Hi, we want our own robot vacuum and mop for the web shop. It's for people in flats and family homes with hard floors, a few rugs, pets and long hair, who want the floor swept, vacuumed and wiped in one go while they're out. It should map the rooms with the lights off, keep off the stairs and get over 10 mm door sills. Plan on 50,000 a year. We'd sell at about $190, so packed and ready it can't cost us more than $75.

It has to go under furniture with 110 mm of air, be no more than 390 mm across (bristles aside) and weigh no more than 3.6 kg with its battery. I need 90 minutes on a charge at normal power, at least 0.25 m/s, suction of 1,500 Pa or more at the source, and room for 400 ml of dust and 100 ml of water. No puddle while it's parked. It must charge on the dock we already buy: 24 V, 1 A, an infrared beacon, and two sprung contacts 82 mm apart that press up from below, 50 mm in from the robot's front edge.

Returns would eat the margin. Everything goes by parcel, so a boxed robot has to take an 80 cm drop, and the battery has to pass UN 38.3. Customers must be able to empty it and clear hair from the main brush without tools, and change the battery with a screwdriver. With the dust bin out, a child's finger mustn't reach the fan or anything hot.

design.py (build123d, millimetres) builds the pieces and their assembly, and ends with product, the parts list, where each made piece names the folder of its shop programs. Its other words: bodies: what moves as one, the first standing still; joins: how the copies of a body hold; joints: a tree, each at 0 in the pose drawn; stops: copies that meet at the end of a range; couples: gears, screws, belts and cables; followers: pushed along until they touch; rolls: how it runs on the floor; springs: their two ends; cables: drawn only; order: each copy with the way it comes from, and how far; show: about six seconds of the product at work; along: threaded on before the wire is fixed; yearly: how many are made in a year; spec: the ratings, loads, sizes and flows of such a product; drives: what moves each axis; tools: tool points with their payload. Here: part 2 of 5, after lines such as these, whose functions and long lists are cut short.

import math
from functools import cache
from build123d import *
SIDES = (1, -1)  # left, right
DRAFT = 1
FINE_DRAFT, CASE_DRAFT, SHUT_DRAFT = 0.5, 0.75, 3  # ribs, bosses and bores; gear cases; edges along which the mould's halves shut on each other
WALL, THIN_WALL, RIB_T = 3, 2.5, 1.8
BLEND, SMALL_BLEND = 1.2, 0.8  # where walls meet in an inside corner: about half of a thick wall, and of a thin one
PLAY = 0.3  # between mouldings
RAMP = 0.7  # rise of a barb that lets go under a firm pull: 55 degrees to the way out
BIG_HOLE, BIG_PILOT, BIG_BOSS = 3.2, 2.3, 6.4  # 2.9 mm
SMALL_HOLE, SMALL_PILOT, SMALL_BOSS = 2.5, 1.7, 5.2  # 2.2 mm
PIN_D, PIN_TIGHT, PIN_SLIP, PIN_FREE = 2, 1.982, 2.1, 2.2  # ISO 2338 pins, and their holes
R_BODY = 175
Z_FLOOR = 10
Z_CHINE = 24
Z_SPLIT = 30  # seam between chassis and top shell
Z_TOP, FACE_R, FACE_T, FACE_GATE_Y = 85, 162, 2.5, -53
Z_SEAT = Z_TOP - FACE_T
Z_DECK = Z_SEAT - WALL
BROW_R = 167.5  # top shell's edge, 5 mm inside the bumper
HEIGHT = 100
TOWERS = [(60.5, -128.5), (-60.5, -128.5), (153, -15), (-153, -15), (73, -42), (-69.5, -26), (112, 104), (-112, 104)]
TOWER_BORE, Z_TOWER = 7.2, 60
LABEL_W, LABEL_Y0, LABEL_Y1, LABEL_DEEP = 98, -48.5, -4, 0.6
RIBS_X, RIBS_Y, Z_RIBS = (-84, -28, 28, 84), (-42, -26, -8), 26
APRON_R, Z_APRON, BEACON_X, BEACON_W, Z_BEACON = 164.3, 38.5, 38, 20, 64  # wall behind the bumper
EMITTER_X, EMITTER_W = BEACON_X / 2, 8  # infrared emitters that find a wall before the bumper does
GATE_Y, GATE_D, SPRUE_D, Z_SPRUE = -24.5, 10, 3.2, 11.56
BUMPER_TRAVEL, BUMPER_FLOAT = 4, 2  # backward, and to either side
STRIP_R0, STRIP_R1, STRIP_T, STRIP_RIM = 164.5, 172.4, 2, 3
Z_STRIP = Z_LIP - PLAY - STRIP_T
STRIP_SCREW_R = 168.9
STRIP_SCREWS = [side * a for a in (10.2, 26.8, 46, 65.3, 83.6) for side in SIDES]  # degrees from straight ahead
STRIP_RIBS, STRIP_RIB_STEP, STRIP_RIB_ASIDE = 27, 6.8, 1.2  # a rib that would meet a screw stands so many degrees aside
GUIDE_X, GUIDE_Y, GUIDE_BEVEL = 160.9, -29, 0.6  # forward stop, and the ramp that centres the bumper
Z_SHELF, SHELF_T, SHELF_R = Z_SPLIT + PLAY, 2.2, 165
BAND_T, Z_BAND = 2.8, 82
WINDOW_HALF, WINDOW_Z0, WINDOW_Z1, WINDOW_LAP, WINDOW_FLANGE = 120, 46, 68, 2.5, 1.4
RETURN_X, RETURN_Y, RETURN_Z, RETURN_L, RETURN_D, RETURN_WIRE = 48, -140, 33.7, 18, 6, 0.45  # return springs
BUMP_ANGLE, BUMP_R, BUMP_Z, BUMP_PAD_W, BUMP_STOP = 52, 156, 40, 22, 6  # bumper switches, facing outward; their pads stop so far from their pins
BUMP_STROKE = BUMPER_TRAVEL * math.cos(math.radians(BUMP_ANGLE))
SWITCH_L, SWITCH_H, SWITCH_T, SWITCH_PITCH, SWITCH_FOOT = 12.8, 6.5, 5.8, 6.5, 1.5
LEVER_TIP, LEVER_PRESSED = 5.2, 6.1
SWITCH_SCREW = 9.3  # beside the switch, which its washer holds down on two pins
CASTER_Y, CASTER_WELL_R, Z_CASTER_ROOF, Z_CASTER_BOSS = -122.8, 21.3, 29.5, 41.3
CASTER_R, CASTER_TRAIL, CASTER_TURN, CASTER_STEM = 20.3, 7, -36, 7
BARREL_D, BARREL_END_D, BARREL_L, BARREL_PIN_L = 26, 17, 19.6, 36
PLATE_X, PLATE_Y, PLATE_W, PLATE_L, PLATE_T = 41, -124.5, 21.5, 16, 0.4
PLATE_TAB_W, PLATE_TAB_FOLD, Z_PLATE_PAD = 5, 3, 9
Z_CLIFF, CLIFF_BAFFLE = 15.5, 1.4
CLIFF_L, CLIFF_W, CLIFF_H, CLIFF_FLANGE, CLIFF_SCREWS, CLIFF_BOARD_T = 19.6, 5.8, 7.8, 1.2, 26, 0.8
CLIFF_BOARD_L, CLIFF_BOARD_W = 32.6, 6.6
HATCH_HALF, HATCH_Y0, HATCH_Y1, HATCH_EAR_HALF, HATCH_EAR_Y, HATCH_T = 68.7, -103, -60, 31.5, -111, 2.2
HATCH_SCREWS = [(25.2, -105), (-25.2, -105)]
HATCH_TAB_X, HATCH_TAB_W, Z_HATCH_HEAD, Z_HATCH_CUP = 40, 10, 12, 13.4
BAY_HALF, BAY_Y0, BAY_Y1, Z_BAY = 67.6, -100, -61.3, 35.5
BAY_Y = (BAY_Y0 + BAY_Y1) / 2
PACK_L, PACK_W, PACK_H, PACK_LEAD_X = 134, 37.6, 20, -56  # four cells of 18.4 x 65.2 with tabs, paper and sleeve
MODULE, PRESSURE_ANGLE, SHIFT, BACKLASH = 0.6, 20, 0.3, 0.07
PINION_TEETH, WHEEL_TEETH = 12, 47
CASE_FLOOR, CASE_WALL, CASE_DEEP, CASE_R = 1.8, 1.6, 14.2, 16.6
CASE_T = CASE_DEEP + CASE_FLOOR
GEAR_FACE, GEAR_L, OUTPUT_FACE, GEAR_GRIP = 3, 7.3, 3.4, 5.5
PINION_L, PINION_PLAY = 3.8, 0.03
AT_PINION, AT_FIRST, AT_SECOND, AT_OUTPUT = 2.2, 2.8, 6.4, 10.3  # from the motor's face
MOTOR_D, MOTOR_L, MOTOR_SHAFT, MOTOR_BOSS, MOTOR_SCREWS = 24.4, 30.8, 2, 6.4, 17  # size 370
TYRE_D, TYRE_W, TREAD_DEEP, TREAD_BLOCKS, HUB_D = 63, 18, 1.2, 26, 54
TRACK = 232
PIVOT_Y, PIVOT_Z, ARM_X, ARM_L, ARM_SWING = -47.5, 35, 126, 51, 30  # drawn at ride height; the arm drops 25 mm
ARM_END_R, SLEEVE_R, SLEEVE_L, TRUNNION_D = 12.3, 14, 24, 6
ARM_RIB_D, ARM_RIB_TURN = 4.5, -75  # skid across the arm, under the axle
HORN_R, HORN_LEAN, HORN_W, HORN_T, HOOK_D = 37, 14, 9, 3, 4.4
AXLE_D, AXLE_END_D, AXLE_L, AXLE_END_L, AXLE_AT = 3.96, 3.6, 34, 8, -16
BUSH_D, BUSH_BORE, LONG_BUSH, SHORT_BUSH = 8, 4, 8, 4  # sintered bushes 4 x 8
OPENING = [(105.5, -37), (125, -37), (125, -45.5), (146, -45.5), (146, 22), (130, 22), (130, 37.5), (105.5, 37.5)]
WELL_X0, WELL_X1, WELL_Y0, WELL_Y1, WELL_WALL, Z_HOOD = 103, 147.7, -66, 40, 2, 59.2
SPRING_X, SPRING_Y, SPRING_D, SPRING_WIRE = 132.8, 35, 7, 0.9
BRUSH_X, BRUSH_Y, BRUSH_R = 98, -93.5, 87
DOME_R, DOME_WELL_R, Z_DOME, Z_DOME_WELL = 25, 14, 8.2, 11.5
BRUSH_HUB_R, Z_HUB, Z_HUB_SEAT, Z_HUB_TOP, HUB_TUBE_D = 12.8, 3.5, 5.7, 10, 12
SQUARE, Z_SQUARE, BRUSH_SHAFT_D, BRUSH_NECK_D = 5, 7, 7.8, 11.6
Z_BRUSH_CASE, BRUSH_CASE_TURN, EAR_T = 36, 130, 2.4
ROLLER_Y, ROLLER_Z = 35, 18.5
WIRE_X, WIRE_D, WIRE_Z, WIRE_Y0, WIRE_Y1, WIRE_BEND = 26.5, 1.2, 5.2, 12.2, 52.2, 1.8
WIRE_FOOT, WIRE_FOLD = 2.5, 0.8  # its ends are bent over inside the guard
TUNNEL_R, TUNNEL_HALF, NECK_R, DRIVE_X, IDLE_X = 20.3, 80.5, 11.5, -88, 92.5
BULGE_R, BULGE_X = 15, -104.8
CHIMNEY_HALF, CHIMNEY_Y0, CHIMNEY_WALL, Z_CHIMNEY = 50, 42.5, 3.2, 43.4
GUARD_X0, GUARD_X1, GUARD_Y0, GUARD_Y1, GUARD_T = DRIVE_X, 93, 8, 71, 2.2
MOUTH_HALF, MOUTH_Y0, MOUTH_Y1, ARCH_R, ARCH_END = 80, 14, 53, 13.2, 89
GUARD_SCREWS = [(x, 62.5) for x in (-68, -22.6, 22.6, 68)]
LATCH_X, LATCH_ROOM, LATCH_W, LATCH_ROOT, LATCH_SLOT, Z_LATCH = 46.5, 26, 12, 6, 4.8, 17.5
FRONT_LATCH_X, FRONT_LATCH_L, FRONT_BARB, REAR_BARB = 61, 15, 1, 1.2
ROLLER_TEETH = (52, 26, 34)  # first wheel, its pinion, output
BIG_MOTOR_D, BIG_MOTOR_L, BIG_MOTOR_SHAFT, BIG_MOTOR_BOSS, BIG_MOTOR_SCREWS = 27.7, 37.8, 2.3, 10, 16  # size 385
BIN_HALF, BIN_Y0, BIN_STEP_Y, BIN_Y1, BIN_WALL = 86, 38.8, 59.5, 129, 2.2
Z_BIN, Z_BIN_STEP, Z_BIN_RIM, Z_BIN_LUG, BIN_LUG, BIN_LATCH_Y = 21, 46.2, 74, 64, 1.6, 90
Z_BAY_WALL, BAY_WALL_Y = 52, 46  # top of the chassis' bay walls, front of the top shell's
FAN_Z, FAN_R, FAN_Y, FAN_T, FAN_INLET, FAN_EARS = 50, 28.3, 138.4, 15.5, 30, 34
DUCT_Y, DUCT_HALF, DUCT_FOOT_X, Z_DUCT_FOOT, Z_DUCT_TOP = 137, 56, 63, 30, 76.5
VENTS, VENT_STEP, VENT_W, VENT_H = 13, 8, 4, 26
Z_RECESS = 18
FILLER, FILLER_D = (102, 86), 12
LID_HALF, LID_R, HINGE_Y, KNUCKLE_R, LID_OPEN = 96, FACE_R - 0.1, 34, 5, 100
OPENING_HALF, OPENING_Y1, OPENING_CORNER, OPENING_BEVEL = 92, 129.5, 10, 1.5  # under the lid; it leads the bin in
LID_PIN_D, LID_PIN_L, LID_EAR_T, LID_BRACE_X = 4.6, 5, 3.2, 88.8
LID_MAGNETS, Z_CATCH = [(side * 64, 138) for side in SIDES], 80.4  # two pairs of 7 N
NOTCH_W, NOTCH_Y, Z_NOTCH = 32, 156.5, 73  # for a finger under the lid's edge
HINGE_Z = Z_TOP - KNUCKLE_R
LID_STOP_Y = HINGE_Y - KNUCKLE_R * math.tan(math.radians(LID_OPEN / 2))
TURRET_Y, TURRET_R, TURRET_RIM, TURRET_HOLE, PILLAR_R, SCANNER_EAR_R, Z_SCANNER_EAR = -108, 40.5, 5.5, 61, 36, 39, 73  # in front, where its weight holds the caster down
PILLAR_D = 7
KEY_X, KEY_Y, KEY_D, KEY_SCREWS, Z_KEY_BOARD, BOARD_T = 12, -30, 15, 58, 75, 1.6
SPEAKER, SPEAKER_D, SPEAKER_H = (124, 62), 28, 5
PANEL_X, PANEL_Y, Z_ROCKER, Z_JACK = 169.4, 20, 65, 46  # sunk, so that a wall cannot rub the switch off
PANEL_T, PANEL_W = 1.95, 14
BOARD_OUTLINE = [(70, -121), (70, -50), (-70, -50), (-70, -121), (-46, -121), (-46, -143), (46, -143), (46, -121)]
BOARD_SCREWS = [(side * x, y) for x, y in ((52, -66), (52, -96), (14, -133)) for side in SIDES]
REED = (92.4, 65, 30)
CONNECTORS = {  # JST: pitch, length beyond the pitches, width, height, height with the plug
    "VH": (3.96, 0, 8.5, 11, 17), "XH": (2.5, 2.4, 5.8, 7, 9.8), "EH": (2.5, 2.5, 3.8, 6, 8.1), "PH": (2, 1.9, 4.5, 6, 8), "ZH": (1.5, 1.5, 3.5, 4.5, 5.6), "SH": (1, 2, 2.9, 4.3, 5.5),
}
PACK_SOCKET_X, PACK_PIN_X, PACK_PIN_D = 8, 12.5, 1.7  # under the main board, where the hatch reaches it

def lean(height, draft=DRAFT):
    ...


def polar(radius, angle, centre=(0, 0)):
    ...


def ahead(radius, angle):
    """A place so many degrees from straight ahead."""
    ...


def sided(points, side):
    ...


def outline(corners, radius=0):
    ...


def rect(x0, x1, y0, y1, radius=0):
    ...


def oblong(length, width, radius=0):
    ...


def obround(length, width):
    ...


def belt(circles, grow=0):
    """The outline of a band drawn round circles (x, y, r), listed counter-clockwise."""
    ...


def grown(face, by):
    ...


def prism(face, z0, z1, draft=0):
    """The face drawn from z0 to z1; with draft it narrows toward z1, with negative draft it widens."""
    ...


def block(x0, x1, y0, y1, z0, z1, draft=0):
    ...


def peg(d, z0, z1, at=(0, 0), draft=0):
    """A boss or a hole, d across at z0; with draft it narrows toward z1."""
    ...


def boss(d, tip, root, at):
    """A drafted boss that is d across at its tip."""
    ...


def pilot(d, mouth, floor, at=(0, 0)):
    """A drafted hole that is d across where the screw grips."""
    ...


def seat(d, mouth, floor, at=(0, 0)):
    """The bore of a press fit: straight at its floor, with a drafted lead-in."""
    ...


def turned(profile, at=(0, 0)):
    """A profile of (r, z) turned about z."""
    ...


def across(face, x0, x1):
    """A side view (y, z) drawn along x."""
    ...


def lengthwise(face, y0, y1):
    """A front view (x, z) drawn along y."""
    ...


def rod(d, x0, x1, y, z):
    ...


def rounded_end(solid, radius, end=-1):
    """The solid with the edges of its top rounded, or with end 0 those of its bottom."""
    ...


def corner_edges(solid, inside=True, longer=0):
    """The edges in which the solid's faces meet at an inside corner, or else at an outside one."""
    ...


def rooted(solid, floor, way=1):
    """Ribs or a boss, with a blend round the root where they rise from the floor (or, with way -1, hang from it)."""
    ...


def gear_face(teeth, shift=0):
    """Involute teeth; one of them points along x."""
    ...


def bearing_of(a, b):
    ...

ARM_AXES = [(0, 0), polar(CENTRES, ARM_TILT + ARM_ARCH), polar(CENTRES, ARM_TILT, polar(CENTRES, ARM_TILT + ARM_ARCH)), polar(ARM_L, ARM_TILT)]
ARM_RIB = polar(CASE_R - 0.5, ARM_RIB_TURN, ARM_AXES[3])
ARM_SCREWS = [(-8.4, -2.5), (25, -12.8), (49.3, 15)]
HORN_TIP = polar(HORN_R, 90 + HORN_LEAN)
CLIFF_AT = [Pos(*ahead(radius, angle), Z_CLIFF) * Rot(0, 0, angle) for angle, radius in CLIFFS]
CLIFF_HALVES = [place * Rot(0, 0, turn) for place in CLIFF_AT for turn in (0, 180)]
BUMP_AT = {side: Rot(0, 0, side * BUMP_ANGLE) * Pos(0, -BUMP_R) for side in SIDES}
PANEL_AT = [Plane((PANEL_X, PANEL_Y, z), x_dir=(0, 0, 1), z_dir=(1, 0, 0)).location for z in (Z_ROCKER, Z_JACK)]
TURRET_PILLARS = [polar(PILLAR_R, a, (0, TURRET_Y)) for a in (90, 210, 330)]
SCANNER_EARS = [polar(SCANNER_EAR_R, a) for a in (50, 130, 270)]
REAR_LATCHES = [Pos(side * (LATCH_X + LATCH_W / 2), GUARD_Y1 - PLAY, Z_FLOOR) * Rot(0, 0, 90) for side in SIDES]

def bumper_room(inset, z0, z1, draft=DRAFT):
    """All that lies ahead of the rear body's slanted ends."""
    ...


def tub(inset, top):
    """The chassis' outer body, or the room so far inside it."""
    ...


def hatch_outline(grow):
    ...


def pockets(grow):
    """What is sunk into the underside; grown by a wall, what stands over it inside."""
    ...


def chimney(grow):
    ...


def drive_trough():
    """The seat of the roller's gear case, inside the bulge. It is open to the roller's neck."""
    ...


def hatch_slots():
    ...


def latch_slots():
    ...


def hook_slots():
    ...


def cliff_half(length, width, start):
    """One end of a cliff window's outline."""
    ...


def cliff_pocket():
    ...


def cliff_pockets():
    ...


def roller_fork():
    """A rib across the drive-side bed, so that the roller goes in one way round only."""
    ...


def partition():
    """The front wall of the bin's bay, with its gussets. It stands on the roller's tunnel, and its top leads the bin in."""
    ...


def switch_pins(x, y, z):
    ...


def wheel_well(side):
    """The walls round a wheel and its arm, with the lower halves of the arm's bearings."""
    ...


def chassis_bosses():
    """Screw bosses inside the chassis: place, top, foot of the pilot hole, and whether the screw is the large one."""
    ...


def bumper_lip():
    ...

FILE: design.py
def make_chassis():
    recess, _, _, _, hatch_bed, guard_bed, *_ = housings = pockets(WALL)
    inside = [chimney(CHIMNEY_WALL), partition(), rooted([recess, hatch_bed, guard_bed], Z_FLOOR + WALL)]
    inside += [boss(BIG_BOSS if big else SMALL_BOSS, top, Z_FLOOR - 2, at) for at, top, _, big in chassis_bosses()]
    inside += [rooted(boss(CASTER_STEM + 5, Z_CASTER_BOSS, Z_CASTER_ROOF, (0, CASTER_Y)), Z_CASTER_ROOF + WALL), peg(3.6, Z_RECESS, 28, FILLER, DRAFT)]
    inside += [place * prism(obround(CLIFF_L + 5.2, CLIFF_W + 4.2), -6, CLIFF_H, DRAFT) for place in CLIFF_AT]
    inside += [step for at in HATCH_SCREWS for step in (boss(12.5, Z_HATCH_CUP + 2, Z_FLOOR, at), boss(BIG_BOSS, 22, Z_FLOOR, at))]
    inside += [block(REED[0] - 1.2, REED[0] + 1.2, REED[1] - 8, REED[1] + 8, Z_FLOOR, REED[2], FINE_DRAFT), peg(GATE_D + 5, Z_FLOOR, Z_FLOOR + WALL + 1.2, (0, GATE_Y))]
    for side in SIDES:
        inside += [wheel_well(side), rooted(wheel_well(side), Z_FLOOR + WALL)]
        inside += [block(side * (RETURN_X - 6.5), side * (RETURN_X + 6.5), RETURN_Y - 0.2, RETURN_Y + 2.4, Z_FLOOR, RETURN_Z + 4, FINE_DRAFT)]  # spring seat and end of the bumper's travel, with its rib
        inside += [block(side * (RETURN_X - 1.1), side * (RETURN_X + 1.1), RETURN_Y + 1, RETURN_Y + 11, Z_FLOOR, RETURN_Z + 1, FINE_DRAFT)]
        keeper = Pos(-side * SWITCH_SCREW, 0) * Rot(0, 0, -90) * (boss(SMALL_BOSS, BUMP_Z + SWITCH_T, Z_FLOOR, (0, 0)) - pilot(SMALL_PILOT, BUMP_Z + SWITCH_T, BUMP_Z - 2))
        inside += [BUMP_AT[side] * part for part in (prism(rect(side * 6, side * (1 - SWITCH_SCREW), -2.2, 1.4), Z_FLOOR, BUMP_Z, FINE_DRAFT), keeper, *switch_pins(0, 0, BUMP_Z))]  # seat of the bumper switch
        lead_in = lengthwise(outline(sided([(BIN_HALF, Z_BAY_WALL - 7), (BIN_HALF + 1.8, Z_BAY_WALL + 1), (BIN_HALF, Z_BAY_WALL + 1)], side)), 0, BIN_Y1)
        inside += [block(side * (BIN_HALF + 0.1), side * (BIN_HALF + 2.6), BIN_STEP_Y, BIN_Y1 - 3, Z_FLOOR, Z_BAY_WALL, FINE_DRAFT) - lead_in]  # bin bay
        inside += [block(side * 68, side * 78, BIN_Y1 + 0.1, BIN_Y1 + 2.6, Z_FLOOR, Z_BAY_WALL, FINE_DRAFT)]
        stop = outline([(BIN_STEP_Y - 3.5, Z_FLOOR), (BIN_STEP_Y, Z_FLOOR), (BIN_STEP_Y - 0.2, 30), (BIN_STEP_Y - 2, 41), (BIN_STEP_Y - 3.5, 41)])  # it holds the bin against the fan's seal
        inside += [across(stop, side * 36 - 2, side * 36 + 2) & block(side * 34.9, side * 37.1, 0, BIN_Y1, Z_FLOOR, Z_CHIMNEY, FINE_DRAFT)]
        inside += [block(side * (FRONT_LATCH_X - 10), side * (FRONT_LATCH_X + 10), GUARD_Y0 - WALL + 0.2, GUARD_Y0 + 1, Z_FLOOR, Z_FLOOR + GUARD_T + FRONT_LATCH_L + RAMP * PLAY, FINE_DRAFT)]
    ribs = [block(x - RIB_T / 2, x + RIB_T / 2, HATCH_Y1, GUARD_Y0 - 1, Z_FLOOR, Z_RIBS, FINE_DRAFT) for x in RIBS_X]
    ribs += [block(RIBS_X[0], RIBS_X[-1], y - RIB_T / 2, y + RIB_T / 2, Z_FLOOR, Z_RIBS, FINE_DRAFT) for y in RIBS_Y]
    inside += [rooted(ribs, Z_FLOOR + WALL)]
    inside += [Rot(0, 0, a) * block(R_BODY - 7.5, R_BODY - WALL - 0.1, -0.9, 0.9, Z_CHINE - 4, Z_SPLIT + 3, FINE_DRAFT) for a in (10, 45, 80, 100, 135, 170)]  # they centre the top shell
    with BuildPart() as fittings:
        add(housings)
        step = Z_FLOOR + GUARD_T + WALL
        fillet(corner_edges(fittings.part).filter_by_position(Axis.Z, step - 0.01, step + 0.01), SMALL_BLEND)
        add(inside)
        add(tub(WALL / 3, Z_TOP), mode=Mode.INTERSECT)
    with BuildPart() as chassis:
        add(tub(0, Z_SPLIT))
        with Locations(*CLIFF_AT[1:]):  # level pads of the side windows
            add(prism(obround(CLIFF_L + 4.4, CLIFF_W + 3.8), 6, 0, DRAFT))
        add(tub(WALL, Z_TOP), mode=Mode.SUBTRACT)
        add(rod(2 * BULGE_R, BULGE_X - 1, DRIVE_X, ROLLER_Y, ROLLER_Z) & block(BULGE_X, DRIVE_X + 1, 0, 70, Z_FLOOR + 1, 0, DRAFT))
        add([fittings.part, bumper_lip()])
        with Locations(*BUMP_AT.values()):  # they take a slanting hit, which would crush the switches
            add(block(-1.3, 1.3, -BUMP_STOP, -1.8, Z_SPLIT - 0.5, BUMP_Z, FINE_DRAFT))
        with Locations(*CLIFF_AT):  # the black wall between emitter and receiver goes up to their board
            add(block(-CLIFF_BAFFLE / 2, CLIFF_BAFFLE / 2, -CLIFF_BOARD_W / 2 - 0.4, CLIFF_BOARD_W / 2 + 0.4, CLIFF_H, CLIFF_H + CLIFF_FLANGE - 0.05))
        add([*pockets(0), chimney(0), drive_trough(), rod(2 * NECK_R - 0.1, DRIVE_X - 1, DRIVE_X + 1, ROLLER_Y, ROLLER_Z)], mode=Mode.SUBTRACT)
        add(roller_fork())
        for side in SIDES:  # hooks in the side pockets
            add(prism(outline(sided([(127.2, 45), (130.7, 45), (130.7, 56.5), (127.8, 56.5), (124.2, 53.5), (124.2, 52.3), (127.2, 52.3)], side)), Z_RECESS + 1, 12.5, DRAFT))
        holes = [prism(outline(sided(OPENING, side), 2), 0, 20) for side in SIDES]
        holes += [prism(rect(-LABEL_W / 2, LABEL_W / 2, LABEL_Y0, LABEL_Y1, 5), 0, Z_FLOOR + LABEL_DEEP)]
        holes += [turned([(0, 0), (GATE_D / 2, 0), (GATE_D / 2, Z_FLOOR + LABEL_DEEP), (GATE_D / 2 - 1, Z_FLOOR + 1.7), (2.4, Z_FLOOR + 1.7), (2.2, Z_FLOOR + LABEL_DEEP), (SPRUE_D / 2, Z_FLOOR + LABEL_DEEP), (0, Z_SPRUE)], (0, GATE_Y))]  # where the sprue is drilled off
        holes += [pilot(BIG_PILOT if big else SMALL_PILOT, top, foot, at) for at, top, foot, big in chassis_bosses()]
        holes += [peg(BIG_HOLE, Z_TOWER - 5, Z_TOWER, at) for at in TOWERS]
        holes += [hole for at in HATCH_SCREWS for hole in (peg(9, 0, Z_HATCH_CUP, at), pilot(BIG_PILOT, Z_HATCH_CUP, 23, at))]
        holes += [peg(CASTER_STEM + PLAY, Z_CASTER_ROOF, Z_CASTER_BOSS, (0, CASTER_Y), FINE_DRAFT), pilot(1.6, Z_RECESS, 29, FILLER)]
        holes += [peg(BRUSH_NECK_D + PLAY, 0, Z_DOME_WELL + WALL + 1, (side * BRUSH_X, BRUSH_Y)) for side in SIDES]
        holes += [*cliff_pockets(), *[place * prism(grown(cliff_pocket(), 0.1), -6, 0, DRAFT) for place in CLIFF_HALVES]]
        holes += [Pos(side * PLATE_X + way * (PLATE_W / 2 - 0.4), PLATE_Y) * prism(oblong(1.2, PLATE_TAB_W + 0.4), 0, 14) for side in SIDES for way in SIDES]
        holes += [peg(SMALL_BOSS + 1, Z_FLOOR, 16, at) for at in GUARD_SCREWS]
        holes += [prism(rect(x0, x1, BAY_Y - half, BAY_Y + half, 2), Z_BAY - 1, Z_BAY + 4) for x0, x1, half in ((PACK_LEAD_X - 4, 0, 6), (PACK_SOCKET_X - 32, PACK_SOCKET_X + 6, 14))]  # for the pack's lead, and for two fingers at its plug
        holes += [place * block(0, 1.5, -LATCH_W / 2 - 0.4, LATCH_W / 2 + 0.4, Z_LATCH - Z_FLOOR, 14) for place in REAR_LATCHES]  # ledges for the barbs
        holes += [block(side * (WIRE_X - 1.5), side * (WIRE_X + 1.5), WIRE_Y0 - WIRE_FOOT - 0.8, MOUTH_Y0 + 2, Z_FLOOR + 1, Z_FLOOR + GUARD_T + WIRE_D + 0.4) for side in SIDES]
        holes += [peg(9, Z_BIN - 0.8, Z_BIN + 1, (0, BIN_LATCH_Y))]  # clears the mark of the bin's sprue
        holes += [block(x - HATCH_TAB_W / 2 - 0.5, x + HATCH_TAB_W / 2 + 0.5, BAY_Y1 - 1, HATCH_Y1, Z_FLOOR, Z_FLOOR + 3) for x in (HATCH_TAB_X, -HATCH_TAB_X)]
        add([*holes, *hatch_slots(), *latch_slots(), *hook_slots()], mode=Mode.SUBTRACT)
        roots = corner_edges(chassis.part, longer=24)  # of the bin's bay, the rear towers and the wheel wells' outer walls
        fillet([edge for edge in roots if abs(edge.center().Z - Z_BIN) < 0.01 or WELL_X1 < abs(edge.center().X) < WELL_X1 + 1], SMALL_BLEND)
    return chassis.part


def make_battery_hatch():
    top = Z_FLOOR + HATCH_T
    with BuildPart() as hatch:
        with BuildSketch(Plane.XY.offset(Z_FLOOR)):
            add(hatch_outline(-PLAY))
            with Locations((0, CASTER_Y)):
                Circle(CASTER_WELL_R, mode=Mode.SUBTRACT)
        extrude(amount=HATCH_T)
        add([peg(8.6, top, Z_HATCH_CUP, at) for at in HATCH_SCREWS])
        add([hole for at in HATCH_SCREWS for hole in (peg(6.2, 0, Z_HATCH_HEAD, at), peg(BIG_HOLE, 0, 15, at))], mode=Mode.SUBTRACT)
        tab = outline([(BAY_Y1 - 2.2, top), (HATCH_Y1 - PLAY, top), (HATCH_Y1 - PLAY, top + 0.5), (HATCH_Y1 + 2.6, top + 0.5), (HATCH_Y1 + 2.6, top + 1.6), (HATCH_Y1 + 1.6, top + 2.2), (BAY_Y1 - 2.2, top + 2.2)])
        add([across(tab, x - HATCH_TAB_W / 2, x + HATCH_TAB_W / 2) for x in (HATCH_TAB_X, -HATCH_TAB_X)])
    return hatch.part


def make_battery_pad():
    with BuildPart() as pad:
        with BuildSketch():
            RectangleRounded(PACK_L - 20, PACK_W - 12, 3)
        extrude(amount=5)
    return pad.part


def make_charging_plate(folded=True):
    """The tabs pass through the chassis and are then bent over inside it."""
    x, bend = (PLATE_W - PLATE_T) / 2, PLATE_T * 1.5
    low, high = -PLATE_T / 2, WALL + PLATE_T / 2
    straight = high + PLATE_TAB_FOLD - bend * (2 - math.pi / 2)
    half = [(x - PLATE_TAB_FOLD, high), (x, high), (x, low)] if folded else [(x, straight), (x, low)]
    with BuildPart() as plate:
        with BuildSketch(Plane.XZ):
            with BuildLine() as path:
                FilletPolyline(*half, *sided(half, -1), radius=bend)
            trace(path.line, PLATE_T)
        extrude(amount=PLATE_TAB_W / 2, both=True)
        with BuildSketch():
            RectangleRounded(PLATE_W, PLATE_L, 1.2)
            with Locations((PLATE_W / 2, 0), (-PLATE_W / 2, 0)):  # bend reliefs
                Rectangle(2 * (bend + PLATE_T), PLATE_TAB_W + 1.2, mode=Mode.SUBTRACT)
        extrude(amount=-PLATE_T)
    return plate.part


def make_cliff_window():
    """A clear cup. The emitter has one and the receiver another, so that no light is led across."""
    start = (CLIFF_BAFFLE + PLAY) / 2
    with BuildPart() as window:
        add(prism(cliff_half(CLIFF_L, CLIFF_W, start), CLIFF_H, 0.3, FINE_DRAFT))
        with BuildSketch(Plane.XY.offset(CLIFF_H)):
            add(cliff_half(CLIFF_BOARD_L, CLIFF_BOARD_W, start))
            with Locations((CLIFF_SCREWS / 2, 0)):
                Circle(SMALL_HOLE / 2, mode=Mode.SUBTRACT)
        extrude(amount=CLIFF_FLANGE)
        add(prism(rect(start + 1, CLIFF_L / 2 - 1.3, -1.75, 1.75, 1.2), CLIFF_H + CLIFF_FLANGE, 1.5, FINE_DRAFT), mode=Mode.SUBTRACT)
    return window.part


def make_cliff_board():
    with BuildPart() as board:
        with BuildSketch():
            SlotOverall(CLIFF_BOARD_L, CLIFF_BOARD_W)
            with GridLocations(CLIFF_SCREWS, 0, 2, 1):
                Circle(SMALL_HOLE / 2, mode=Mode.SUBTRACT)
        extrude(amount=CLIFF_BOARD_T)
    return board.part


# ---------------------------------------------------------------- caster

def caster_pocket(grow):
    half = BARREL_L / 2 + 0.5 + grow
    with BuildSketch() as plan:
        with BuildLine():
            front = CASTER_TRAIL - BARREL_END_D / 2 - 1.2 - grow * 0.7
            Polyline((-half, front), (-half, 30), (half, 30), (half, front))
            ThreePointArc((half, front), (0, CASTER_TRAIL - BARREL_D / 2 - 1 - grow), (-half, front))
        make_face()
    return prism(plan.face(), 6, BARREL_D + 0.6 + grow, CASE_DRAFT)


def make_caster_cup():
    wall, face, axle = 1.8, 9, BARREL_D / 2
    rim = BARREL_D + 0.6 + wall
    with BuildPart() as cup:
        add(peg(2 * CASTER_R, rim, face, draft=DRAFT))
        fillet(cup.edges().sort_by(Axis.Z)[0], 1.2)
        lugs = [prism(rect(side * 9, side * 19.6, CASTER_TRAIL - 3, CASTER_TRAIL + 3), face, axle + 3, DRAFT) for side in SIDES]
        room = peg(2 * (CASTER_R - wall), rim, face + wall, draft=DRAFT).cut(caster_pocket(wall), *lugs).solid()
        add(room.fillet(SMALL_BLEND, [edge for edge in corner_edges(room, inside=False) if edge.center().Z < rim - 1]), mode=Mode.SUBTRACT)
        add([prism(rect(side * 7, side * 17.2, CASTER_TRAIL - 8, CASTER_TRAIL + 5, 4), face, face - 1.6, 35) & peg(2 * CASTER_R - 2.6, 0, rim) for side in SIDES])  # skids beside the roller
        add(peg(13, rim - 1, Z_CASTER_ROOF))  # thrust collar
        add(peg(CASTER_STEM, Z_CASTER_ROOF, Z_CASTER_BOSS + PLAY, draft=FINE_DRAFT))
        add([rounded_end(caster_pocket(0), SMALL_BLEND), peg(3.6, BARREL_D, Z_CASTER_ROOF + 0.5, draft=DRAFT), pilot(BIG_PILOT, Z_CASTER_BOSS + PLAY, Z_CASTER_ROOF + 2)], mode=Mode.SUBTRACT)
        add(block(-14.5, 14.5, CASTER_TRAIL - 1.7, CASTER_TRAIL + 1.7, 6, axle + 1.2, DRAFT), mode=Mode.SUBTRACT)  # slots that shed hair from the pin
        add(rod(PIN_TIGHT, -25, 25, CASTER_TRAIL, axle), mode=Mode.SUBTRACT)
    return cup.part


def make_caster_roller():
    half = BARREL_L / 2
    with BuildPart() as roller:
        with BuildSketch(Plane.XZ):
            with BuildLine():
                ThreePointArc((BARREL_END_D / 2, -half), (BARREL_D / 2, 0), (BARREL_END_D / 2, half))
                Polyline((BARREL_END_D / 2, half), (7.2, half), (7, 1.5), (3.2, 1.5), (3, half + 0.2), (PIN_FREE / 2, half + 0.2), (PIN_FREE / 2, -half - 0.2), (3, -half - 0.2), (3.2, -1.5), (7, -1.5), (7.2, -half), (BARREL_END_D / 2, -half))
            make_face()
        revolve(axis=Axis.Z)
    return roller.part


# ---------------------------------------------------------------- bumper

def band_radius(z, outer):
    return R_BODY - lean(z - Z_SHELF, FINE_DRAFT) if outer else R_BODY - BAND_T + lean(z - Z_SHELF, FINE_DRAFT)


def band_core(grow=0, outer=False):
    """All that lies inside one face of the bumper's band."""
    return turned([(0, Z_SHELF), (band_radius(Z_SHELF, outer) + grow, Z_SHELF), (band_radius(Z_TOP, outer) + grow, Z_TOP), (0, Z_TOP)])


def window_opening(grow):
    return Solid.extrude(Plane.XZ.offset(100) * rect(-WINDOW_HALF - grow, WINDOW_HALF + grow, WINDOW_Z0 - grow, WINDOW_Z1 + grow, 6 + grow), (0, -100, 0))


def make_bumper():
    shelf_top, foot = Z_SHELF + SHELF_T, RETURN_Y - RETURN_L
    with BuildPart() as bumper:
        with BuildSketch(Plane.XZ) as section:
            Polygon((R_BODY - 0.1, Z_CHINE), (R_BODY, Z_SHELF), (band_radius(Z_BAND, True), Z_BAND), (band_radius(Z_BAND, False), Z_BAND), (band_radius(shelf_top, False), shelf_top),
                    (SHELF_R, shelf_top), (SHELF_R, Z_SHELF), (STRIP_R1 + PLAY, Z_SHELF), (STRIP_R1 + PLAY + 0.1, Z_CHINE), align=None)
            fillet([v for v in section.vertices() if v.X > R_BODY - 1 and abs(v.Y - Z_SHELF) > 1], 1)
            fillet(section.vertices().sort_by_distance((R_BODY - BAND_T, shelf_top))[0], BLEND)
            fillet(section.vertices().sort_by_distance((STRIP_R1 + PLAY, Z_SHELF))[0], SMALL_BLEND)
        revolve(axis=Axis.Z)
        add(across(outline([(0.4, Z_SHELF), (0.3, 20), (200, 20), (200, Z_TOP), (0.4 - lean(Z_TOP - Z_SHELF, SHUT_DRAFT), Z_TOP)]), -200, 200), mode=Mode.SUBTRACT)  # its ends lean as the top shell's do
        bosses = [ahead(STRIP_SCREW_R, angle) for angle in STRIP_SCREWS]
        add([peg(SMALL_BOSS, root, tip, at, DRAFT) for at in bosses for root, tip in ((Z_SHELF, Z_STRIP + STRIP_T), (shelf_top, shelf_top + 2))])
        for side in SIDES:
            x = side * RETURN_X
            add(block(x - 4, x + 4, foot - 2.4, foot + 0.03, Z_SHELF, RETURN_Z + 3.6, FINE_DRAFT))  # spring seat, its rib, and the tongue that guides the spring and ends the travel
            add(block(x - 0.9, x + 0.9, foot - 8.4, foot - 1, Z_SHELF, RETURN_Z + 3.6, FINE_DRAFT))
            add(block(x - 1.8, x + 1.8, foot - 1, RETURN_Y - BUMPER_TRAVEL, RETURN_Z - 1.2, RETURN_Z + 1.2))
        with Locations(*BUMP_AT.values()):  # wide pads, which work the switches from any side, and their ribs
            face, top = -BUMP_STOP - BUMP_STROKE, BUMP_Z + SWITCH_T
            add(block(-BUMP_PAD_W / 2, BUMP_PAD_W / 2, face - 1.8, face, Z_SHELF, top, FINE_DRAFT))
            add([block(x - 0.75, x + 0.75, BUMP_R - R_BODY + 2, face - 1, Z_SHELF, top - 0.5, FINE_DRAFT) for x in (-LEVER_TIP, LEVER_TIP)])
        add([window_opening(0), *[pilot(SMALL_PILOT, Z_STRIP + STRIP_T, shelf_top + 0.6, at) for at in bosses]], mode=Mode.SUBTRACT)
    return bumper.part


def make_bumper_window():
    with BuildPart() as window:
        add(window_opening(WINDOW_LAP) & band_core())
        add(window_opening(-0.15) & band_core(-0.8, outer=True))
        add(band_core(-WINDOW_FLANGE), mode=Mode.SUBTRACT)
        add(window_opening(-2) & band_core(), mode=Mode.SUBTRACT)
    return window.part


def strip_inside(grow):
    """The strip's inner edge steps outward beside the side cliff windows."""
    with BuildSketch() as inside:
        Circle(STRIP_R0 + 1 + grow)
        half = [(0, 0), ahead(250, 57 - grow / 3), ahead(250, 69 + grow / 3)]
        add([outline(half), outline(sided(half, -1))], mode=Mode.INTERSECT)
        Circle(STRIP_R0 + grow)
    return inside.sketch


def make_bumper_strip():
    with BuildPart() as strip:
        with BuildSketch(Plane.XY.offset(Z_STRIP)):
            Circle(STRIP_R1)
            add(strip_inside(0), mode=Mode.SUBTRACT)
        extrude(amount=STRIP_T)
        with BuildSketch(Plane.XY.offset(Z_STRIP)):
            add(strip_inside(1.3))
            add(strip_inside(0), mode=Mode.SUBTRACT)
        extrude(amount=-STRIP_RIM)
        rib = outline([(-STRIP_R1 + 0.2, Z_STRIP + 0.5), (-STRIP_R1 + 0.2, Z_STRIP - 1), (-STRIP_R0 - 1.05, Z_STRIP - STRIP_RIM + 0.3), (-STRIP_R0 - 1.05, Z_STRIP + 0.5)])
        for angle in ((k - STRIP_RIBS // 2) * STRIP_RIB_STEP for k in range(STRIP_RIBS)):
            aside = math.copysign(STRIP_RIB_ASIDE, angle) * any(abs(angle - screw) < STRIP_RIB_ASIDE for screw in STRIP_SCREWS)
            add(Rot(0, 0, angle + aside) * across(rib, -0.65, 0.65))
        add([block(side * (STRIP_R0 + 0.5), side * (STRIP_R1 - 0.2), -2.8, 0, Z_STRIP + 0.5, Z_STRIP - STRIP_RIM + 0.3) for side in SIDES])  # end walls
        add(block(-200, 200, -1.5, 200, 0, 50), mode=Mode.SUBTRACT)
        stop = [(GUIDE_X + GUIDE_BEVEL, GUIDE_Y), (GUIDE_X + 4.2, GUIDE_Y), (GUIDE_X + 4.2, GUIDE_Y + 3.6), (GUIDE_X, GUIDE_Y + 3.6), (GUIDE_X, GUIDE_Y + GUIDE_BEVEL)]
        add([prism(outline(sided(stop, side)), Z_STRIP, Z_SPLIT, FINE_DRAFT) for side in SIDES])  # pegs: forward stop; the chassis' ramps centre them
        add([peg(SMALL_HOLE, Z_STRIP, Z_SPLIT, ahead(STRIP_SCREW_R, angle)) for angle in STRIP_SCREWS], mode=Mode.SUBTRACT)
    return strip.part


# ---------------------------------------------------------------- top

def crown(inset):
    """The top shell's outer body, or the room so far inside it."""
    knee, low = Z_TOP - 11, Z_SPLIT - bool(inset)
    with BuildPart() as body:
        with BuildSketch(Plane.XZ) as section:
            Polygon((0, low), (R_BODY - inset + lean(Z_SPLIT - low), low), (R_BODY - inset - lean(Z_TOP - inset - Z_SPLIT), Z_TOP - inset), (0, Z_TOP - inset), align=None)
            fillet([v for v in section.vertices() if v.X > 1 and v.Y > knee], Z_TOP - knee - inset)
        revolve(axis=Axis.Z)
    return body.part


def brow_cut():
    """The room in which the bumper moves."""
    return bumper_room(0, Z_SPLIT - 1, Z_TOP + 1, SHUT_DRAFT) - peg(2 * BROW_R, Z_TOP + 1, Z_DECK, draft=DRAFT)


def bin_opening():
    with BuildSketch() as plan:
        add(rect(-OPENING_HALF, OPENING_HALF, HINGE_Y, OPENING_Y1))
        fillet(plan.vertices().group_by(Axis.Y)[-1], OPENING_CORNER)
    return plan.face()


def lid_pin_seats():
    """Open at the top, where the face plate closes them."""
    half = (LID_PIN_D + PLAY) / 2
    return [across(belt([(HINGE_Y, HINGE_Z, half), (HINGE_Y, Z_TOP, half + 0.1)]), side * LID_HALF, side * (LID_HALF + LID_PIN_L + 0.5)) for side in SIDES]


def panel_pad():
    """What stands inside the shell behind the sunk panel of switch and jack."""
    return block(PANEL_X - PANEL_T, R_BODY + 5, PANEL_Y - PANEL_W / 2 - 2.8, PANEL_Y + PANEL_W / 2 + 2.8, Z_SEAT, Z_JACK - 9.5, FINE_DRAFT)


def apron():
    """It keeps dust and fingers out behind the bumper; the dock's beacon shines in through three notches, and the emitters out through two of their own."""
    root, tip = WALL / 2, WALL / 2 - lean(Z_SEAT - Z_APRON, FINE_DRAFT + 0.1)
    with BuildPart() as wall:
        add(turned([(APRON_R - root, Z_SEAT), (APRON_R - tip, Z_APRON), (APRON_R + tip, Z_APRON), (APRON_R + root, Z_SEAT)]))
        add(block(-200, 200, BUMPER_TRAVEL, 200, Z_APRON - 1, Z_TOP, FINE_DRAFT), mode=Mode.SUBTRACT)
        notches = [(x, BEACON_W) for x in (-BEACON_X, 0, BEACON_X)] + [(side * EMITTER_X, EMITTER_W) for side in SIDES]
        add([block(x - width / 2, x + width / 2, -R_BODY, -100, Z_APRON - 1, Z_BEACON, DRAFT) for x, width in notches], mode=Mode.SUBTRACT)
        with Locations(*BUMP_AT.values()):  # room for the switches and the bumper's pads
            add(block(-BUMP_PAD_W / 2 - 6, BUMP_PAD_W / 2 + 6, -20, 0, Z_APRON - 1, BUMP_Z + SWITCH_T + 3, DRAFT), mode=Mode.SUBTRACT)
    return wall.part

def make_top_shell():
    screws = [(x, y + TURRET_Y) for x, y in SCANNER_EARS]
    bosses = [(at, Z_SCANNER_EAR) for at in screws] + [((side * KEY_SCREWS / 2, KEY_Y), Z_KEY_BOARD) for side in SIDES]
    root, below = Z_DECK + 0.5, Z_DECK - WALL
    with BuildPart() as shell:
        add(crown(0))
        add(crown(WALL), mode=Mode.SUBTRACT)
        add(brow_cut(), mode=Mode.SUBTRACT)
        add([peg(2 * (FACE_R + THIN_WALL), Z_SEAT, Z_DECK), apron()])
        fillet(corner_edges(shell.part, longer=R_BODY).sort_by(Axis.Z)[0], WALL / 2)  # the apron's root
        under = [boss(BIG_BOSS, Z_TOWER, root, at) for at in TOWERS] + [boss(SMALL_BOSS, z, root, at) for at, z in bosses] + [peg(SPEAKER_D + 3.4, root, Z_DECK - 2.5, SPEAKER)]
        under += [peg(11.6, root, Z_CATCH - 4.4, at, FINE_DRAFT) for at in LID_MAGNETS]
        under += [block(-NOTCH_W / 2 - 2.4, NOTCH_W / 2 + 2.4, NOTCH_Y - 2.2, R_BODY + 1, Z_SEAT, Z_NOTCH - THIN_WALL, FINE_DRAFT) & crown(WALL / 2)]
        for side in SIDES:
            under += [block(side * (LID_HALF + PLAY), side * (LID_HALF + LID_PIN_L + 3), HINGE_Y - 5.2, HINGE_Y + 5.2, root, HINGE_Z - 4.8, FINE_DRAFT)]
            under += [block(side * (DUCT_HALF - 10), side * (DUCT_HALF - 2), DUCT_Y + 0.15, DUCT_Y + 2.4, root, Z_DUCT_TOP - 3.5, DRAFT)]  # backs the top of the fan duct
            under += [block(side * (OPENING_HALF + 0.2), side * (OPENING_HALF + 2.8), BAY_WALL_Y, BIN_Y1 - 6, root, Z_BIN_STEP, FINE_DRAFT)]  # walls of the bin bay
            under += [block(side * (DUCT_HALF + 1), side * (DUCT_HALF + 3.4), DUCT_Y + 1.5, R_BODY, Z_SEAT, Z_SPLIT + 6, FINE_DRAFT) & crown(WALL / 2)]  # walls of the exhaust chamber
        add([*under, panel_pad() & crown(WALL / 2)])
        fillet(corner_edges(shell.part, longer=30), SMALL_BLEND)
        holes = [peg(2 * FACE_R + 0.4, Z_SEAT, HEIGHT), block(-LID_HALF - PLAY, LID_HALF + PLAY, LID_STOP_Y, HINGE_Y + KNUCKLE_R + PLAY, below, HEIGHT)]
        holes += [prism(bin_opening(), below, HEIGHT), prism(grown(bin_opening(), OPENING_BEVEL), Z_SEAT, Z_SEAT - 2, 45)]
        holes += [pilot(BIG_PILOT, Z_TOWER, Z_DECK, at) for at in TOWERS] + [pilot(SMALL_PILOT, z, Z_DECK + 1, at) for at, z in bosses]
        holes += [peg(TURRET_HOLE, below, HEIGHT, (0, TURRET_Y)), *[peg(BIG_HOLE, below, HEIGHT, at) for at in TURRET_PILLARS]]
        holes += [peg(KEY_D + 0.6, below, HEIGHT, (side * KEY_X, KEY_Y)) for side in SIDES]
        holes += [peg(SPEAKER_D + 0.2, below, Z_DECK, SPEAKER), peg(SPEAKER_D - 4, below, HEIGHT, SPEAKER)]
        holes += [peg(9, Z_SEAT - 0.8, HEIGHT, (0, FACE_GATE_Y))]  # clears the mark of the face plate's sprue
        holes += [rounded_end(prism(rect(-NOTCH_W / 2, NOTCH_W / 2, NOTCH_Y, R_BODY + 10, 2), Z_TOP, Z_NOTCH, DRAFT), BLEND, 0)]
        holes += [hole for at in LID_MAGNETS for hole in (peg(9.2, Z_CATCH, HEIGHT, at), peg(6.1, Z_CATCH - 3.05, HEIGHT, at))]
        holes += [PANEL_AT[1] * prism(rect(-7, Z_ROCKER - Z_JACK + 8.5, -PANEL_W / 2, PANEL_W / 2, 2), 7, 0, DRAFT)]
        holes += [PANEL_AT[0] * prism(oblong(13.7, 8.5), -WALL, 1), PANEL_AT[1] * peg(8.2, -WALL, 1)]  # for a 15 x 10.5 rocker switch and an M8 barrel jack
        add([*holes, *lid_pin_seats()], mode=Mode.SUBTRACT)
        with BuildSketch(Plane.XZ.offset(-DUCT_Y - 20)):  # exhaust slots
            with Locations((0, FAN_Z + 2)):
                with GridLocations(VENT_STEP, 0, VENTS, 1):
                    SlotOverall(VENT_H, VENT_W, rotation=90)
        extrude(amount=-30, mode=Mode.SUBTRACT)
    return shell.part


def make_face_plate():
    with BuildPart() as plate:
        with BuildSketch(Plane.XY.offset(Z_SEAT)) as plan:
            Circle(FACE_R)
            add(rect(-LID_HALF - PLAY, LID_HALF + PLAY, LID_STOP_Y, R_BODY), mode=Mode.SUBTRACT)
            fillet(plan.vertices().group_by(Axis.Y)[-1], 1)
            with Locations((0, TURRET_Y)):
                Circle(TURRET_R + 1, mode=Mode.SUBTRACT)
            with Locations((KEY_X, KEY_Y), (-KEY_X, KEY_Y)):
                Circle(KEY_D / 2 + PLAY, mode=Mode.SUBTRACT)
            with Locations(*[polar(r, k * 360 / n, SPEAKER) for r, n in ((0, 1), (5, 6), (10, 12)) for k in range(n)]):  # sound holes
                Circle(1.3, mode=Mode.SUBTRACT)
        extrude(amount=FACE_T)
    return plate.part


def make_lid():
    rim = rect(-BIN_HALF + 4, BIN_HALF - 4, HINGE_Y + 10, BIN_Y1 - 4, 8)
    rim_edge = Z_BIN_RIM + BIN_WALL + PLAY / 2
    with BuildPart() as lid:
        add(prism(rim, Z_SEAT, rim_edge, FINE_DRAFT))  # stiffening rim, which also keeps the bin down
        add(prism(grown(rim, -1.4), rim_edge, Z_SEAT, FINE_DRAFT), mode=Mode.SUBTRACT)
        add([block(x - 0.7, x + 0.7, HINGE_Y - 2, HINGE_Y + 10.7, Z_SEAT, rim_edge + 0.4, FINE_DRAFT) for x in (-72, -24, 24, 72)])  # ribs from knuckle to rim
        with BuildSketch(Plane.XY.offset(Z_SEAT)):
            Circle(LID_R)
            add(rect(-LID_HALF, LID_HALF, HINGE_Y, R_BODY), mode=Mode.INTERSECT)
        extrude(amount=FACE_T)
        add(rod(2 * KNUCKLE_R, -LID_HALF, LID_HALF, HINGE_Y, HINGE_Z) & block(-200, 200, 0, 100, Z_SEAT, HEIGHT))
        ear = belt([(HINGE_Y, HINGE_Z, 3.6), (HINGE_Y, Z_TOP, 3.8)])
        brace = outline([(HINGE_Y, Z_TOP), (HINGE_Y, rim_edge + 0.2), (HINGE_Y + 8, Z_BIN_RIM - 1), (HINGE_Y + 16, Z_BIN_RIM - 1), (HINGE_Y + 80, Z_SEAT - 1), (HINGE_Y + 80, Z_TOP)])
        back, foot = HINGE_Y + KNUCKLE_R, rim_edge + 0.2
        web = outline([(back, Z_SEAT), (back - LID_EAR_T, Z_SEAT), (back - LID_EAR_T + 0.1, foot), (back - LID_EAR_T / 2, foot), (back - 0.05, HINGE_Z - 0.5)])
        for side in SIDES:
            x0, x1 = side * (LID_HALF - LID_EAR_T), side * LID_HALF
            add(across(ear, x0, x1) & (block(x0, x1, 0, 100, HINGE_Z, Z_SEAT) + block(x0, x1, 0, 100, HINGE_Z, Z_BIN_RIM, FINE_DRAFT)))
            add(rod(LID_PIN_D, x1 - side, x1 + side * LID_PIN_L, HINGE_Y, HINGE_Z))
            add(across(brace, side * (LID_BRACE_X - 1), x1) & block(side * LID_BRACE_X, side * (LID_BRACE_X + RIB_T), 0, LID_R, Z_SEAT, Z_BIN_LUG, FINE_DRAFT))
            add(across(web, side * (LID_BRACE_X + RIB_T / 2), x1) & block(side * LID_BRACE_X, x1, 0, 100, Z_SEAT, Z_BIN_LUG, FINE_DRAFT))  # it leads the open stop's force from the pin's ear into the brace
        add([peg(8.6, Z_SEAT, Z_CATCH + 0.1, at) for at in LID_MAGNETS])
        add([peg(6.1, Z_CATCH, Z_CATCH + 3.1, at) for at in LID_MAGNETS], mode=Mode.SUBTRACT)
    return lid.part


def make_turret_cover():
    with BuildPart() as cover:
        add(peg(2 * TURRET_R, HEIGHT - TURRET_RIM, HEIGHT, draft=DRAFT))
        fillet(cover.edges().sort_by(Axis.Z)[-1], 3)
        add(turned([(0, HEIGHT - 6), (TURRET_R - 2, HEIGHT - 6), (TURRET_R - 2.2, HEIGHT - 3.2), (TURRET_R - 3.2, HEIGHT - 2.2), (0, HEIGHT - 2.2)]), mode=Mode.SUBTRACT)
        with PolarLocations(PILLAR_R, 3, 90):
            add(boss(PILLAR_D, Z_SEAT, HEIGHT - 2, (0, 0)))
            add(pilot(BIG_PILOT, Z_SEAT, HEIGHT - 4), mode=Mode.SUBTRACT)
    return cover.part


def make_key_pad():
    """Two silicone keys, start and home, on a frame that the key board clamps under the deck."""
    deck, top, plunger = Z_DECK - Z_KEY_BOARD, Z_TOP + 0.6 - Z_KEY_BOARD, 5.25  # over a 6 x 6 x 5 tact switch
    with BuildPart() as pad:
        with BuildSketch():
            SlotOverall(2 * KEY_X + KEY_D + 9, KEY_D + 9)
        extrude(amount=deck)
        with Locations((KEY_X, 0), (-KEY_X, 0)):
            add(peg(KEY_D, deck, top, draft=DRAFT))
            add(turned([(0, 0), (KEY_D / 2 + 2.5, 0), (KEY_D / 2 + 2.4, deck - 0.8), (KEY_D / 2 - 1.4, deck - 0.8), (KEY_D / 2 - 1.5, top - 2), (2.1, top - 2), (2, plunger), (0, plunger)]), mode=Mode.SUBTRACT)
    return pad.part


def make_key_board():
    with BuildPart() as board:
        with BuildSketch():
            RectangleRounded(KEY_SCREWS + 8, KEY_D + 11, 3)
            with GridLocations(KEY_SCREWS, 0, 2, 1):
                Circle(SMALL_HOLE / 2, mode=Mode.SUBTRACT)
        extrude(amount=BOARD_T)
    return board.part


def make_main_board():
    with BuildPart() as board:
        with BuildSketch():
            add(outline(BOARD_OUTLINE, 2))
            with Locations(*BOARD_SCREWS):
                Circle(BIG_HOLE / 2, mode=Mode.SUBTRACT)
            with Locations((PACK_PIN_X, BAY_Y)):  # for the pins of the battery's socket
                with GridLocations(0, CONNECTORS["VH"][0], 1, 3):
                    Circle(PACK_PIN_D / 2, mode=Mode.SUBTRACT)
        extrude(amount=BOARD_T)
    return board.part


# ---------------------------------------------------------------- gears

def make_pinion(shaft=MOTOR_SHAFT):
    with BuildPart() as pinion:
        with BuildSketch():
            add(gear_face(PINION_TEETH, SHIFT))
            Circle((shaft + PINION_PLAY) / 2, mode=Mode.SUBTRACT)  # bonded with retaining compound, which spares the motor's bearings a press
        extrude(amount=PINION_L)
    return pinion.part


def make_roller_pinion():
    return make_pinion(BIG_MOTOR_SHAFT)


def make_compound_gear():
    with BuildPart() as gear:
        extrude(gear_face(WHEEL_TEETH, -SHIFT), GEAR_FACE, dir=(0, 0, 1))
        extrude(gear_face(PINION_TEETH, SHIFT), GEAR_L, dir=(0, 0, 1))
        add(turned([(5.4, GEAR_FACE - 1), (11.2, GEAR_FACE - 1), (11.4, GEAR_FACE), (5.2, GEAR_FACE)]), mode=Mode.SUBTRACT)
        Hole(PIN_FREE / 2)
    return gear.part


def make_axle_gear():
    with BuildPart() as gear:
        extrude(gear_face(WHEEL_TEETH, -SHIFT), OUTPUT_FACE, dir=(0, 0, 1))
        add(turned([(5.4, 0), (11.4, 0), (11.2, 1.2), (5.6, 1.2)]), mode=Mode.SUBTRACT)
        add([peg(6.1, 0, CASE_FLOOR + 0.2 - AT_OUTPUT, draft=FINE_DRAFT), peg(BUSH_D + 3.4, OUTPUT_FACE, CASE_DEEP - 0.2 - AT_OUTPUT)])
        Hole((AXLE_D - 0.08) / 2)  # pressed on the axle's knurl
        add(pilot(AXLE_D + 0.14, CASE_FLOOR + 0.2 - AT_OUTPUT, OUTPUT_FACE - GEAR_GRIP), mode=Mode.SUBTRACT)
    return gear.part


def make_brush_gear():
    """The side brush's last gear and its square-ended shaft, in one piece."""
    along = lambda z: Z_BRUSH_CASE - AT_OUTPUT - z
    with BuildPart() as gear:
        extrude(gear_face(WHEEL_TEETH, -SHIFT), OUTPUT_FACE, dir=(0, 0, 1))
        add(turned([(6.6, OUTPUT_FACE - 1.2), (11.2, OUTPUT_FACE - 1.2), (11.4, OUTPUT_FACE), (6.4, OUTPUT_FACE)]), mode=Mode.SUBTRACT)
        add([peg(11, OUTPUT_FACE, CASE_DEEP - 0.2 - AT_OUTPUT), peg(BRUSH_SHAFT_D, OUTPUT_FACE, along(Z_HUB_TOP), draft=FINE_DRAFT)])
        add(prism(oblong(SQUARE, SQUARE, 0.5), along(Z_HUB_TOP), along(Z_SQUARE), FINE_DRAFT))
        add([pilot(PIN_FREE, 0, along(14.6)), pilot(SMALL_PILOT, along(Z_SQUARE), along(Z_HUB_SEAT + 7.4))], mode=Mode.SUBTRACT)
    return gear.part


def make_roller_compound_gear():
    with BuildPart() as gear:
        extrude(gear_face(ROLLER_TEETH[0], -SHIFT), 2.9, dir=(0, 0, 1))
        extrude(gear_face(ROLLER_TEETH[1]), 3.8, dir=(0, 0, -1))
        add(turned([(2.8, -3.8), (5.3, -3.8), (5.2, 0.6), (2.9, 0.6)]), mode=Mode.SUBTRACT)
        Hole(PIN_FREE / 2)
    return gear.part


def make_roller_socket_gear():
    with BuildPart() as gear:
        extrude(gear_face(ROLLER_TEETH[2]), OUTPUT_FACE, dir=(0, 0, 1))
        add([peg(11.4, 0, -0.3), peg(10.06, 0, -5)])  # seat of a 6700 bearing
        chamfer(gear.edges().sort_by(Axis.Z)[0], 0.3)
        add(prism(oblong(SQUARE + 0.4, SQUARE + 0.4, 0.4), -5, 1, FINE_DRAFT), mode=Mode.SUBTRACT)
    return gear.part


def motor_holes(at, toward, boss_d, screws, screw_hole):
    return [peg(boss_d + 0.1, -1, CASE_FLOOR, at), *[peg(screw_hole, -1, CASE_FLOOR, polar(side * screws / 2, toward + 90, at)) for side in SIDES]]


# ---------------------------------------------------------------- drive wheels

def arm_outline(grow=0):
    pivot, first, second, axle = ARM_AXES
    return belt([(*pivot, ARM_END_R), (*axle, CASE_R), (*ARM_SCREWS[2], SMALL_BOSS / 2 + 0.2), (*second, CASE_R), (*first, CASE_R)], grow)


def make_left_arm_case():
    """The motor sits in the sleeve, which is also the inner trunnion."""
    pivot, first, second, axle = ARM_AXES
    shoulder, nose = WELL_X0 + 2.6 - ARM_X, CASE_FLOOR - LONG_BUSH
    with BuildPart() as case:
        add([prism(arm_outline(), 0, CASE_DEEP, CASE_DRAFT), peg(2 * SLEEVE_R + 2.4, 0, CASE_FLOOR), peg(ARM_RIB_D, 0, CASE_DEEP, ARM_RIB, CASE_DRAFT)])
        add(prism(belt([(*pivot, HORN_W / 2), (*HORN_TIP, HORN_W / 2)]), 0, HORN_T))  # horn for the spring
        add(boss(HOOK_D, SPRING_X - ARM_X + 2, HORN_T, HORN_TIP))
        add(rounded_end(prism(arm_outline(-CASE_WALL), CASE_DEEP, CASE_FLOOR, CASE_DRAFT), SMALL_BLEND, 0), mode=Mode.SUBTRACT)
        add([boss(SMALL_BOSS - 0.2, CASE_DEEP, 1, at) for at in ARM_SCREWS] + [peg(5, 1, AT_FIRST - 0.2, first), rooted(boss(5, AT_SECOND - 0.2, 1, second), CASE_FLOOR)])
        sleeve = peg(2 * SLEEVE_R + 2.4, 0, shoulder, draft=DRAFT)
        add([sleeve, rooted(sleeve, 0, -1) & prism(arm_outline(), 0, -2, DRAFT), peg(2 * SLEEVE_R, shoulder, -SLEEVE_L, draft=CASE_DRAFT), rooted(boss(BUSH_D + 4, nose - 1.2, 0, axle), 0, -1)])
        holes = [rounded_end(peg(MOTOR_D + 0.8, -SLEEVE_L, 0, draft=CASE_DRAFT), SMALL_BLEND), *motor_holes(pivot, bearing_of(pivot, first), MOTOR_BOSS, MOTOR_SCREWS, 2.3)]
        holes += [seat(BUSH_D - 0.06, CASE_FLOOR, nose, axle), peg(BUSH_BORE + 0.8, -20, 0, axle)]
        holes += [peg(PIN_TIGHT, 1, CASE_DEEP, at) for at in (first, second)] + [pilot(SMALL_PILOT, CASE_DEEP, CASE_FLOOR + 1, at) for at in ARM_SCREWS]
        add([*holes, pilot(SMALL_PILOT, SPRING_X - ARM_X + 2, 1.2, HORN_TIP)], mode=Mode.SUBTRACT)
    return case.part


def make_left_arm_cover():
    pivot, first, second, axle = ARM_AXES
    collar = WELL_X1 - WELL_WALL - 0.2 - ARM_X
    with BuildPart() as cover:
        add([prism(arm_outline(-0.1), CASE_DEEP, CASE_T), peg(ARM_RIB_D - 0.2, CASE_DEEP, CASE_T, ARM_RIB)])
        add([boss(5, AT_FIRST + GEAR_L + 0.2, CASE_DEEP, first), peg(5, AT_SECOND + GEAR_L + 0.2, CASE_DEEP, second)])
        add([boss(9, collar, CASE_T, pivot), peg(TRUNNION_D, collar, collar + 4.4, draft=FINE_DRAFT), peg(BUSH_D + 3.6, CASE_T, CASE_DEEP + SHORT_BUSH + 1.2, axle)])
        holes = [seat(BUSH_D - 0.06, CASE_DEEP, CASE_DEEP + SHORT_BUSH, axle), pilot(2.8, collar + 5, CASE_T), peg(5, CASE_DEEP, CASE_T - 1.2)]
        holes += [peg(BUSH_D + 4.2, CASE_DEEP, CASE_DEEP + 0.5, axle)]  # the bush stands out as the thrust face, clear of the gear's sprue mark
        holes += [pilot(PIN_SLIP + 0.04, AT_FIRST + GEAR_L, CASE_T - 0.95, at) for at in (first, second)] + [peg(SMALL_HOLE, 0, CASE_T, at) for at in ARM_SCREWS]
        add(holes, mode=Mode.SUBTRACT)
    return cover.part


def mirrored(piece, plane):
    with BuildPart() as other:
        add(piece)
        mirror(about=plane, mode=Mode.REPLACE)
    return other.part


def make_right_arm_case():
    return mirrored(make_left_arm_case(), Plane.XZ)


def make_right_arm_cover():
    return mirrored(make_left_arm_cover(), Plane.XZ)


AXLE_PROFILE = [(0, 0), (AXLE_END_D / 2 - 0.3, 0), (AXLE_END_D / 2, 0.3), (AXLE_END_D / 2, AXLE_END_L), (AXLE_D / 2, AXLE_END_L + 0.4), (AXLE_D / 2, AXLE_L - 0.3), (AXLE_D / 2 - 0.3, AXLE_L), (0, AXLE_L)]


def make_axle():
    """Knurled under the wheel and under its gear."""
    with BuildPart() as axle:
        with BuildSketch(Plane.XZ):
            Polygon(*AXLE_PROFILE, align=None)
        revolve(axis=Axis.Z)
    return axle.part


def make_wheel_hub():
    """Closed on the inboard side; its inner ring overlaps the arm's bush boss as a labyrinth."""
    rim, half = HUB_D / 2, TYRE_W / 2 - 0.4
    floor = ARM_X + AXLE_AT - TRACK / 2
    with BuildPart() as hub:
        with BuildSketch(Plane.XZ):
            Polygon((0, -half), (rim - 3, -half), (rim - 2.8, -half + 0.5), (rim - 2, -half + 0.5), (rim - 1.8, -half), (rim - 0.15, -half), (rim, half), (rim - 2, half), (rim - 2.3, -half + 2.2),
                    (8.5, -half + 2.2), (8.3, half - 1), (6.7, half - 1), (6.5, -half + 2.2), (4.1, -half + 2.2), (4, floor + AXLE_END_L), (AXLE_END_D / 2 + 0.3, floor + AXLE_END_L),
                    (AXLE_END_D / 2 - 0.025, floor + AXLE_END_L - 0.4), (AXLE_END_D / 2 - 0.025, floor), (0, floor), align=None)
        revolve(axis=Axis.Z)
        with PolarLocations(0, 6):
            add(block(7.5, rim - 1, -0.7, 0.7, -half + 1, 3, FINE_DRAFT))
        fillet([edge for edge in corner_edges(hub.part) if edge.center().Z > 1 - half and math.hypot(*tuple(edge @ 0)[:2]) > AXLE_D / 2], SMALL_BLEND)
    return hub.part


def make_tyre():
    """Moulded on the hub. A row of chevrons runs between two rows of slanted shoulder blocks."""
    rim, half, carcass = HUB_D / 2, TYRE_W / 2, TYRE_D / 2 - TREAD_DEEP
    pitch = math.pi * TYRE_D / TREAD_BLOCKS
    long = pitch - 1.7
    chevron = [(-long / 2 - 1.2, -4), (long / 2 - 1.2, -4), (long / 2 + 1.4, 0), (long / 2 - 1.2, 4), (-long / 2 - 1.2, 4), (-long / 2 + 1.4, 0)]
    shoulder = [(-long / 2 + 1.2, 5), (long / 2 + 1.2, 5), (long / 2 - 1.2, half), (-long / 2 - 1.2, half)]
    crest = turned([(0, -half), (TYRE_D / 2 - 0.5, -half), (TYRE_D / 2, 1.5 - half), (TYRE_D / 2, half - 1.5), (TYRE_D / 2 - 0.5, half), (0, half)])
    lug = lambda corners: across(outline(corners), carcass - 1, TYRE_D) & crest
    stagger = Rot(0, 0, 180 / TREAD_BLOCKS)
    with BuildPart() as tyre:
        with BuildSketch(Plane.XZ):
            Polygon((rim - 0.15, -half), (carcass, -half), (carcass, half), (rim, half), (rim, half - 0.4), (rim - 0.15, 0.4 - half), align=None)
        revolve(axis=Axis.Z)
        with PolarLocations(0, TREAD_BLOCKS):
            add([lug(chevron), stagger * lug(shoulder), stagger * lug([(y, -z) for y, z in shoulder[::-1]])])
    return tyre.part
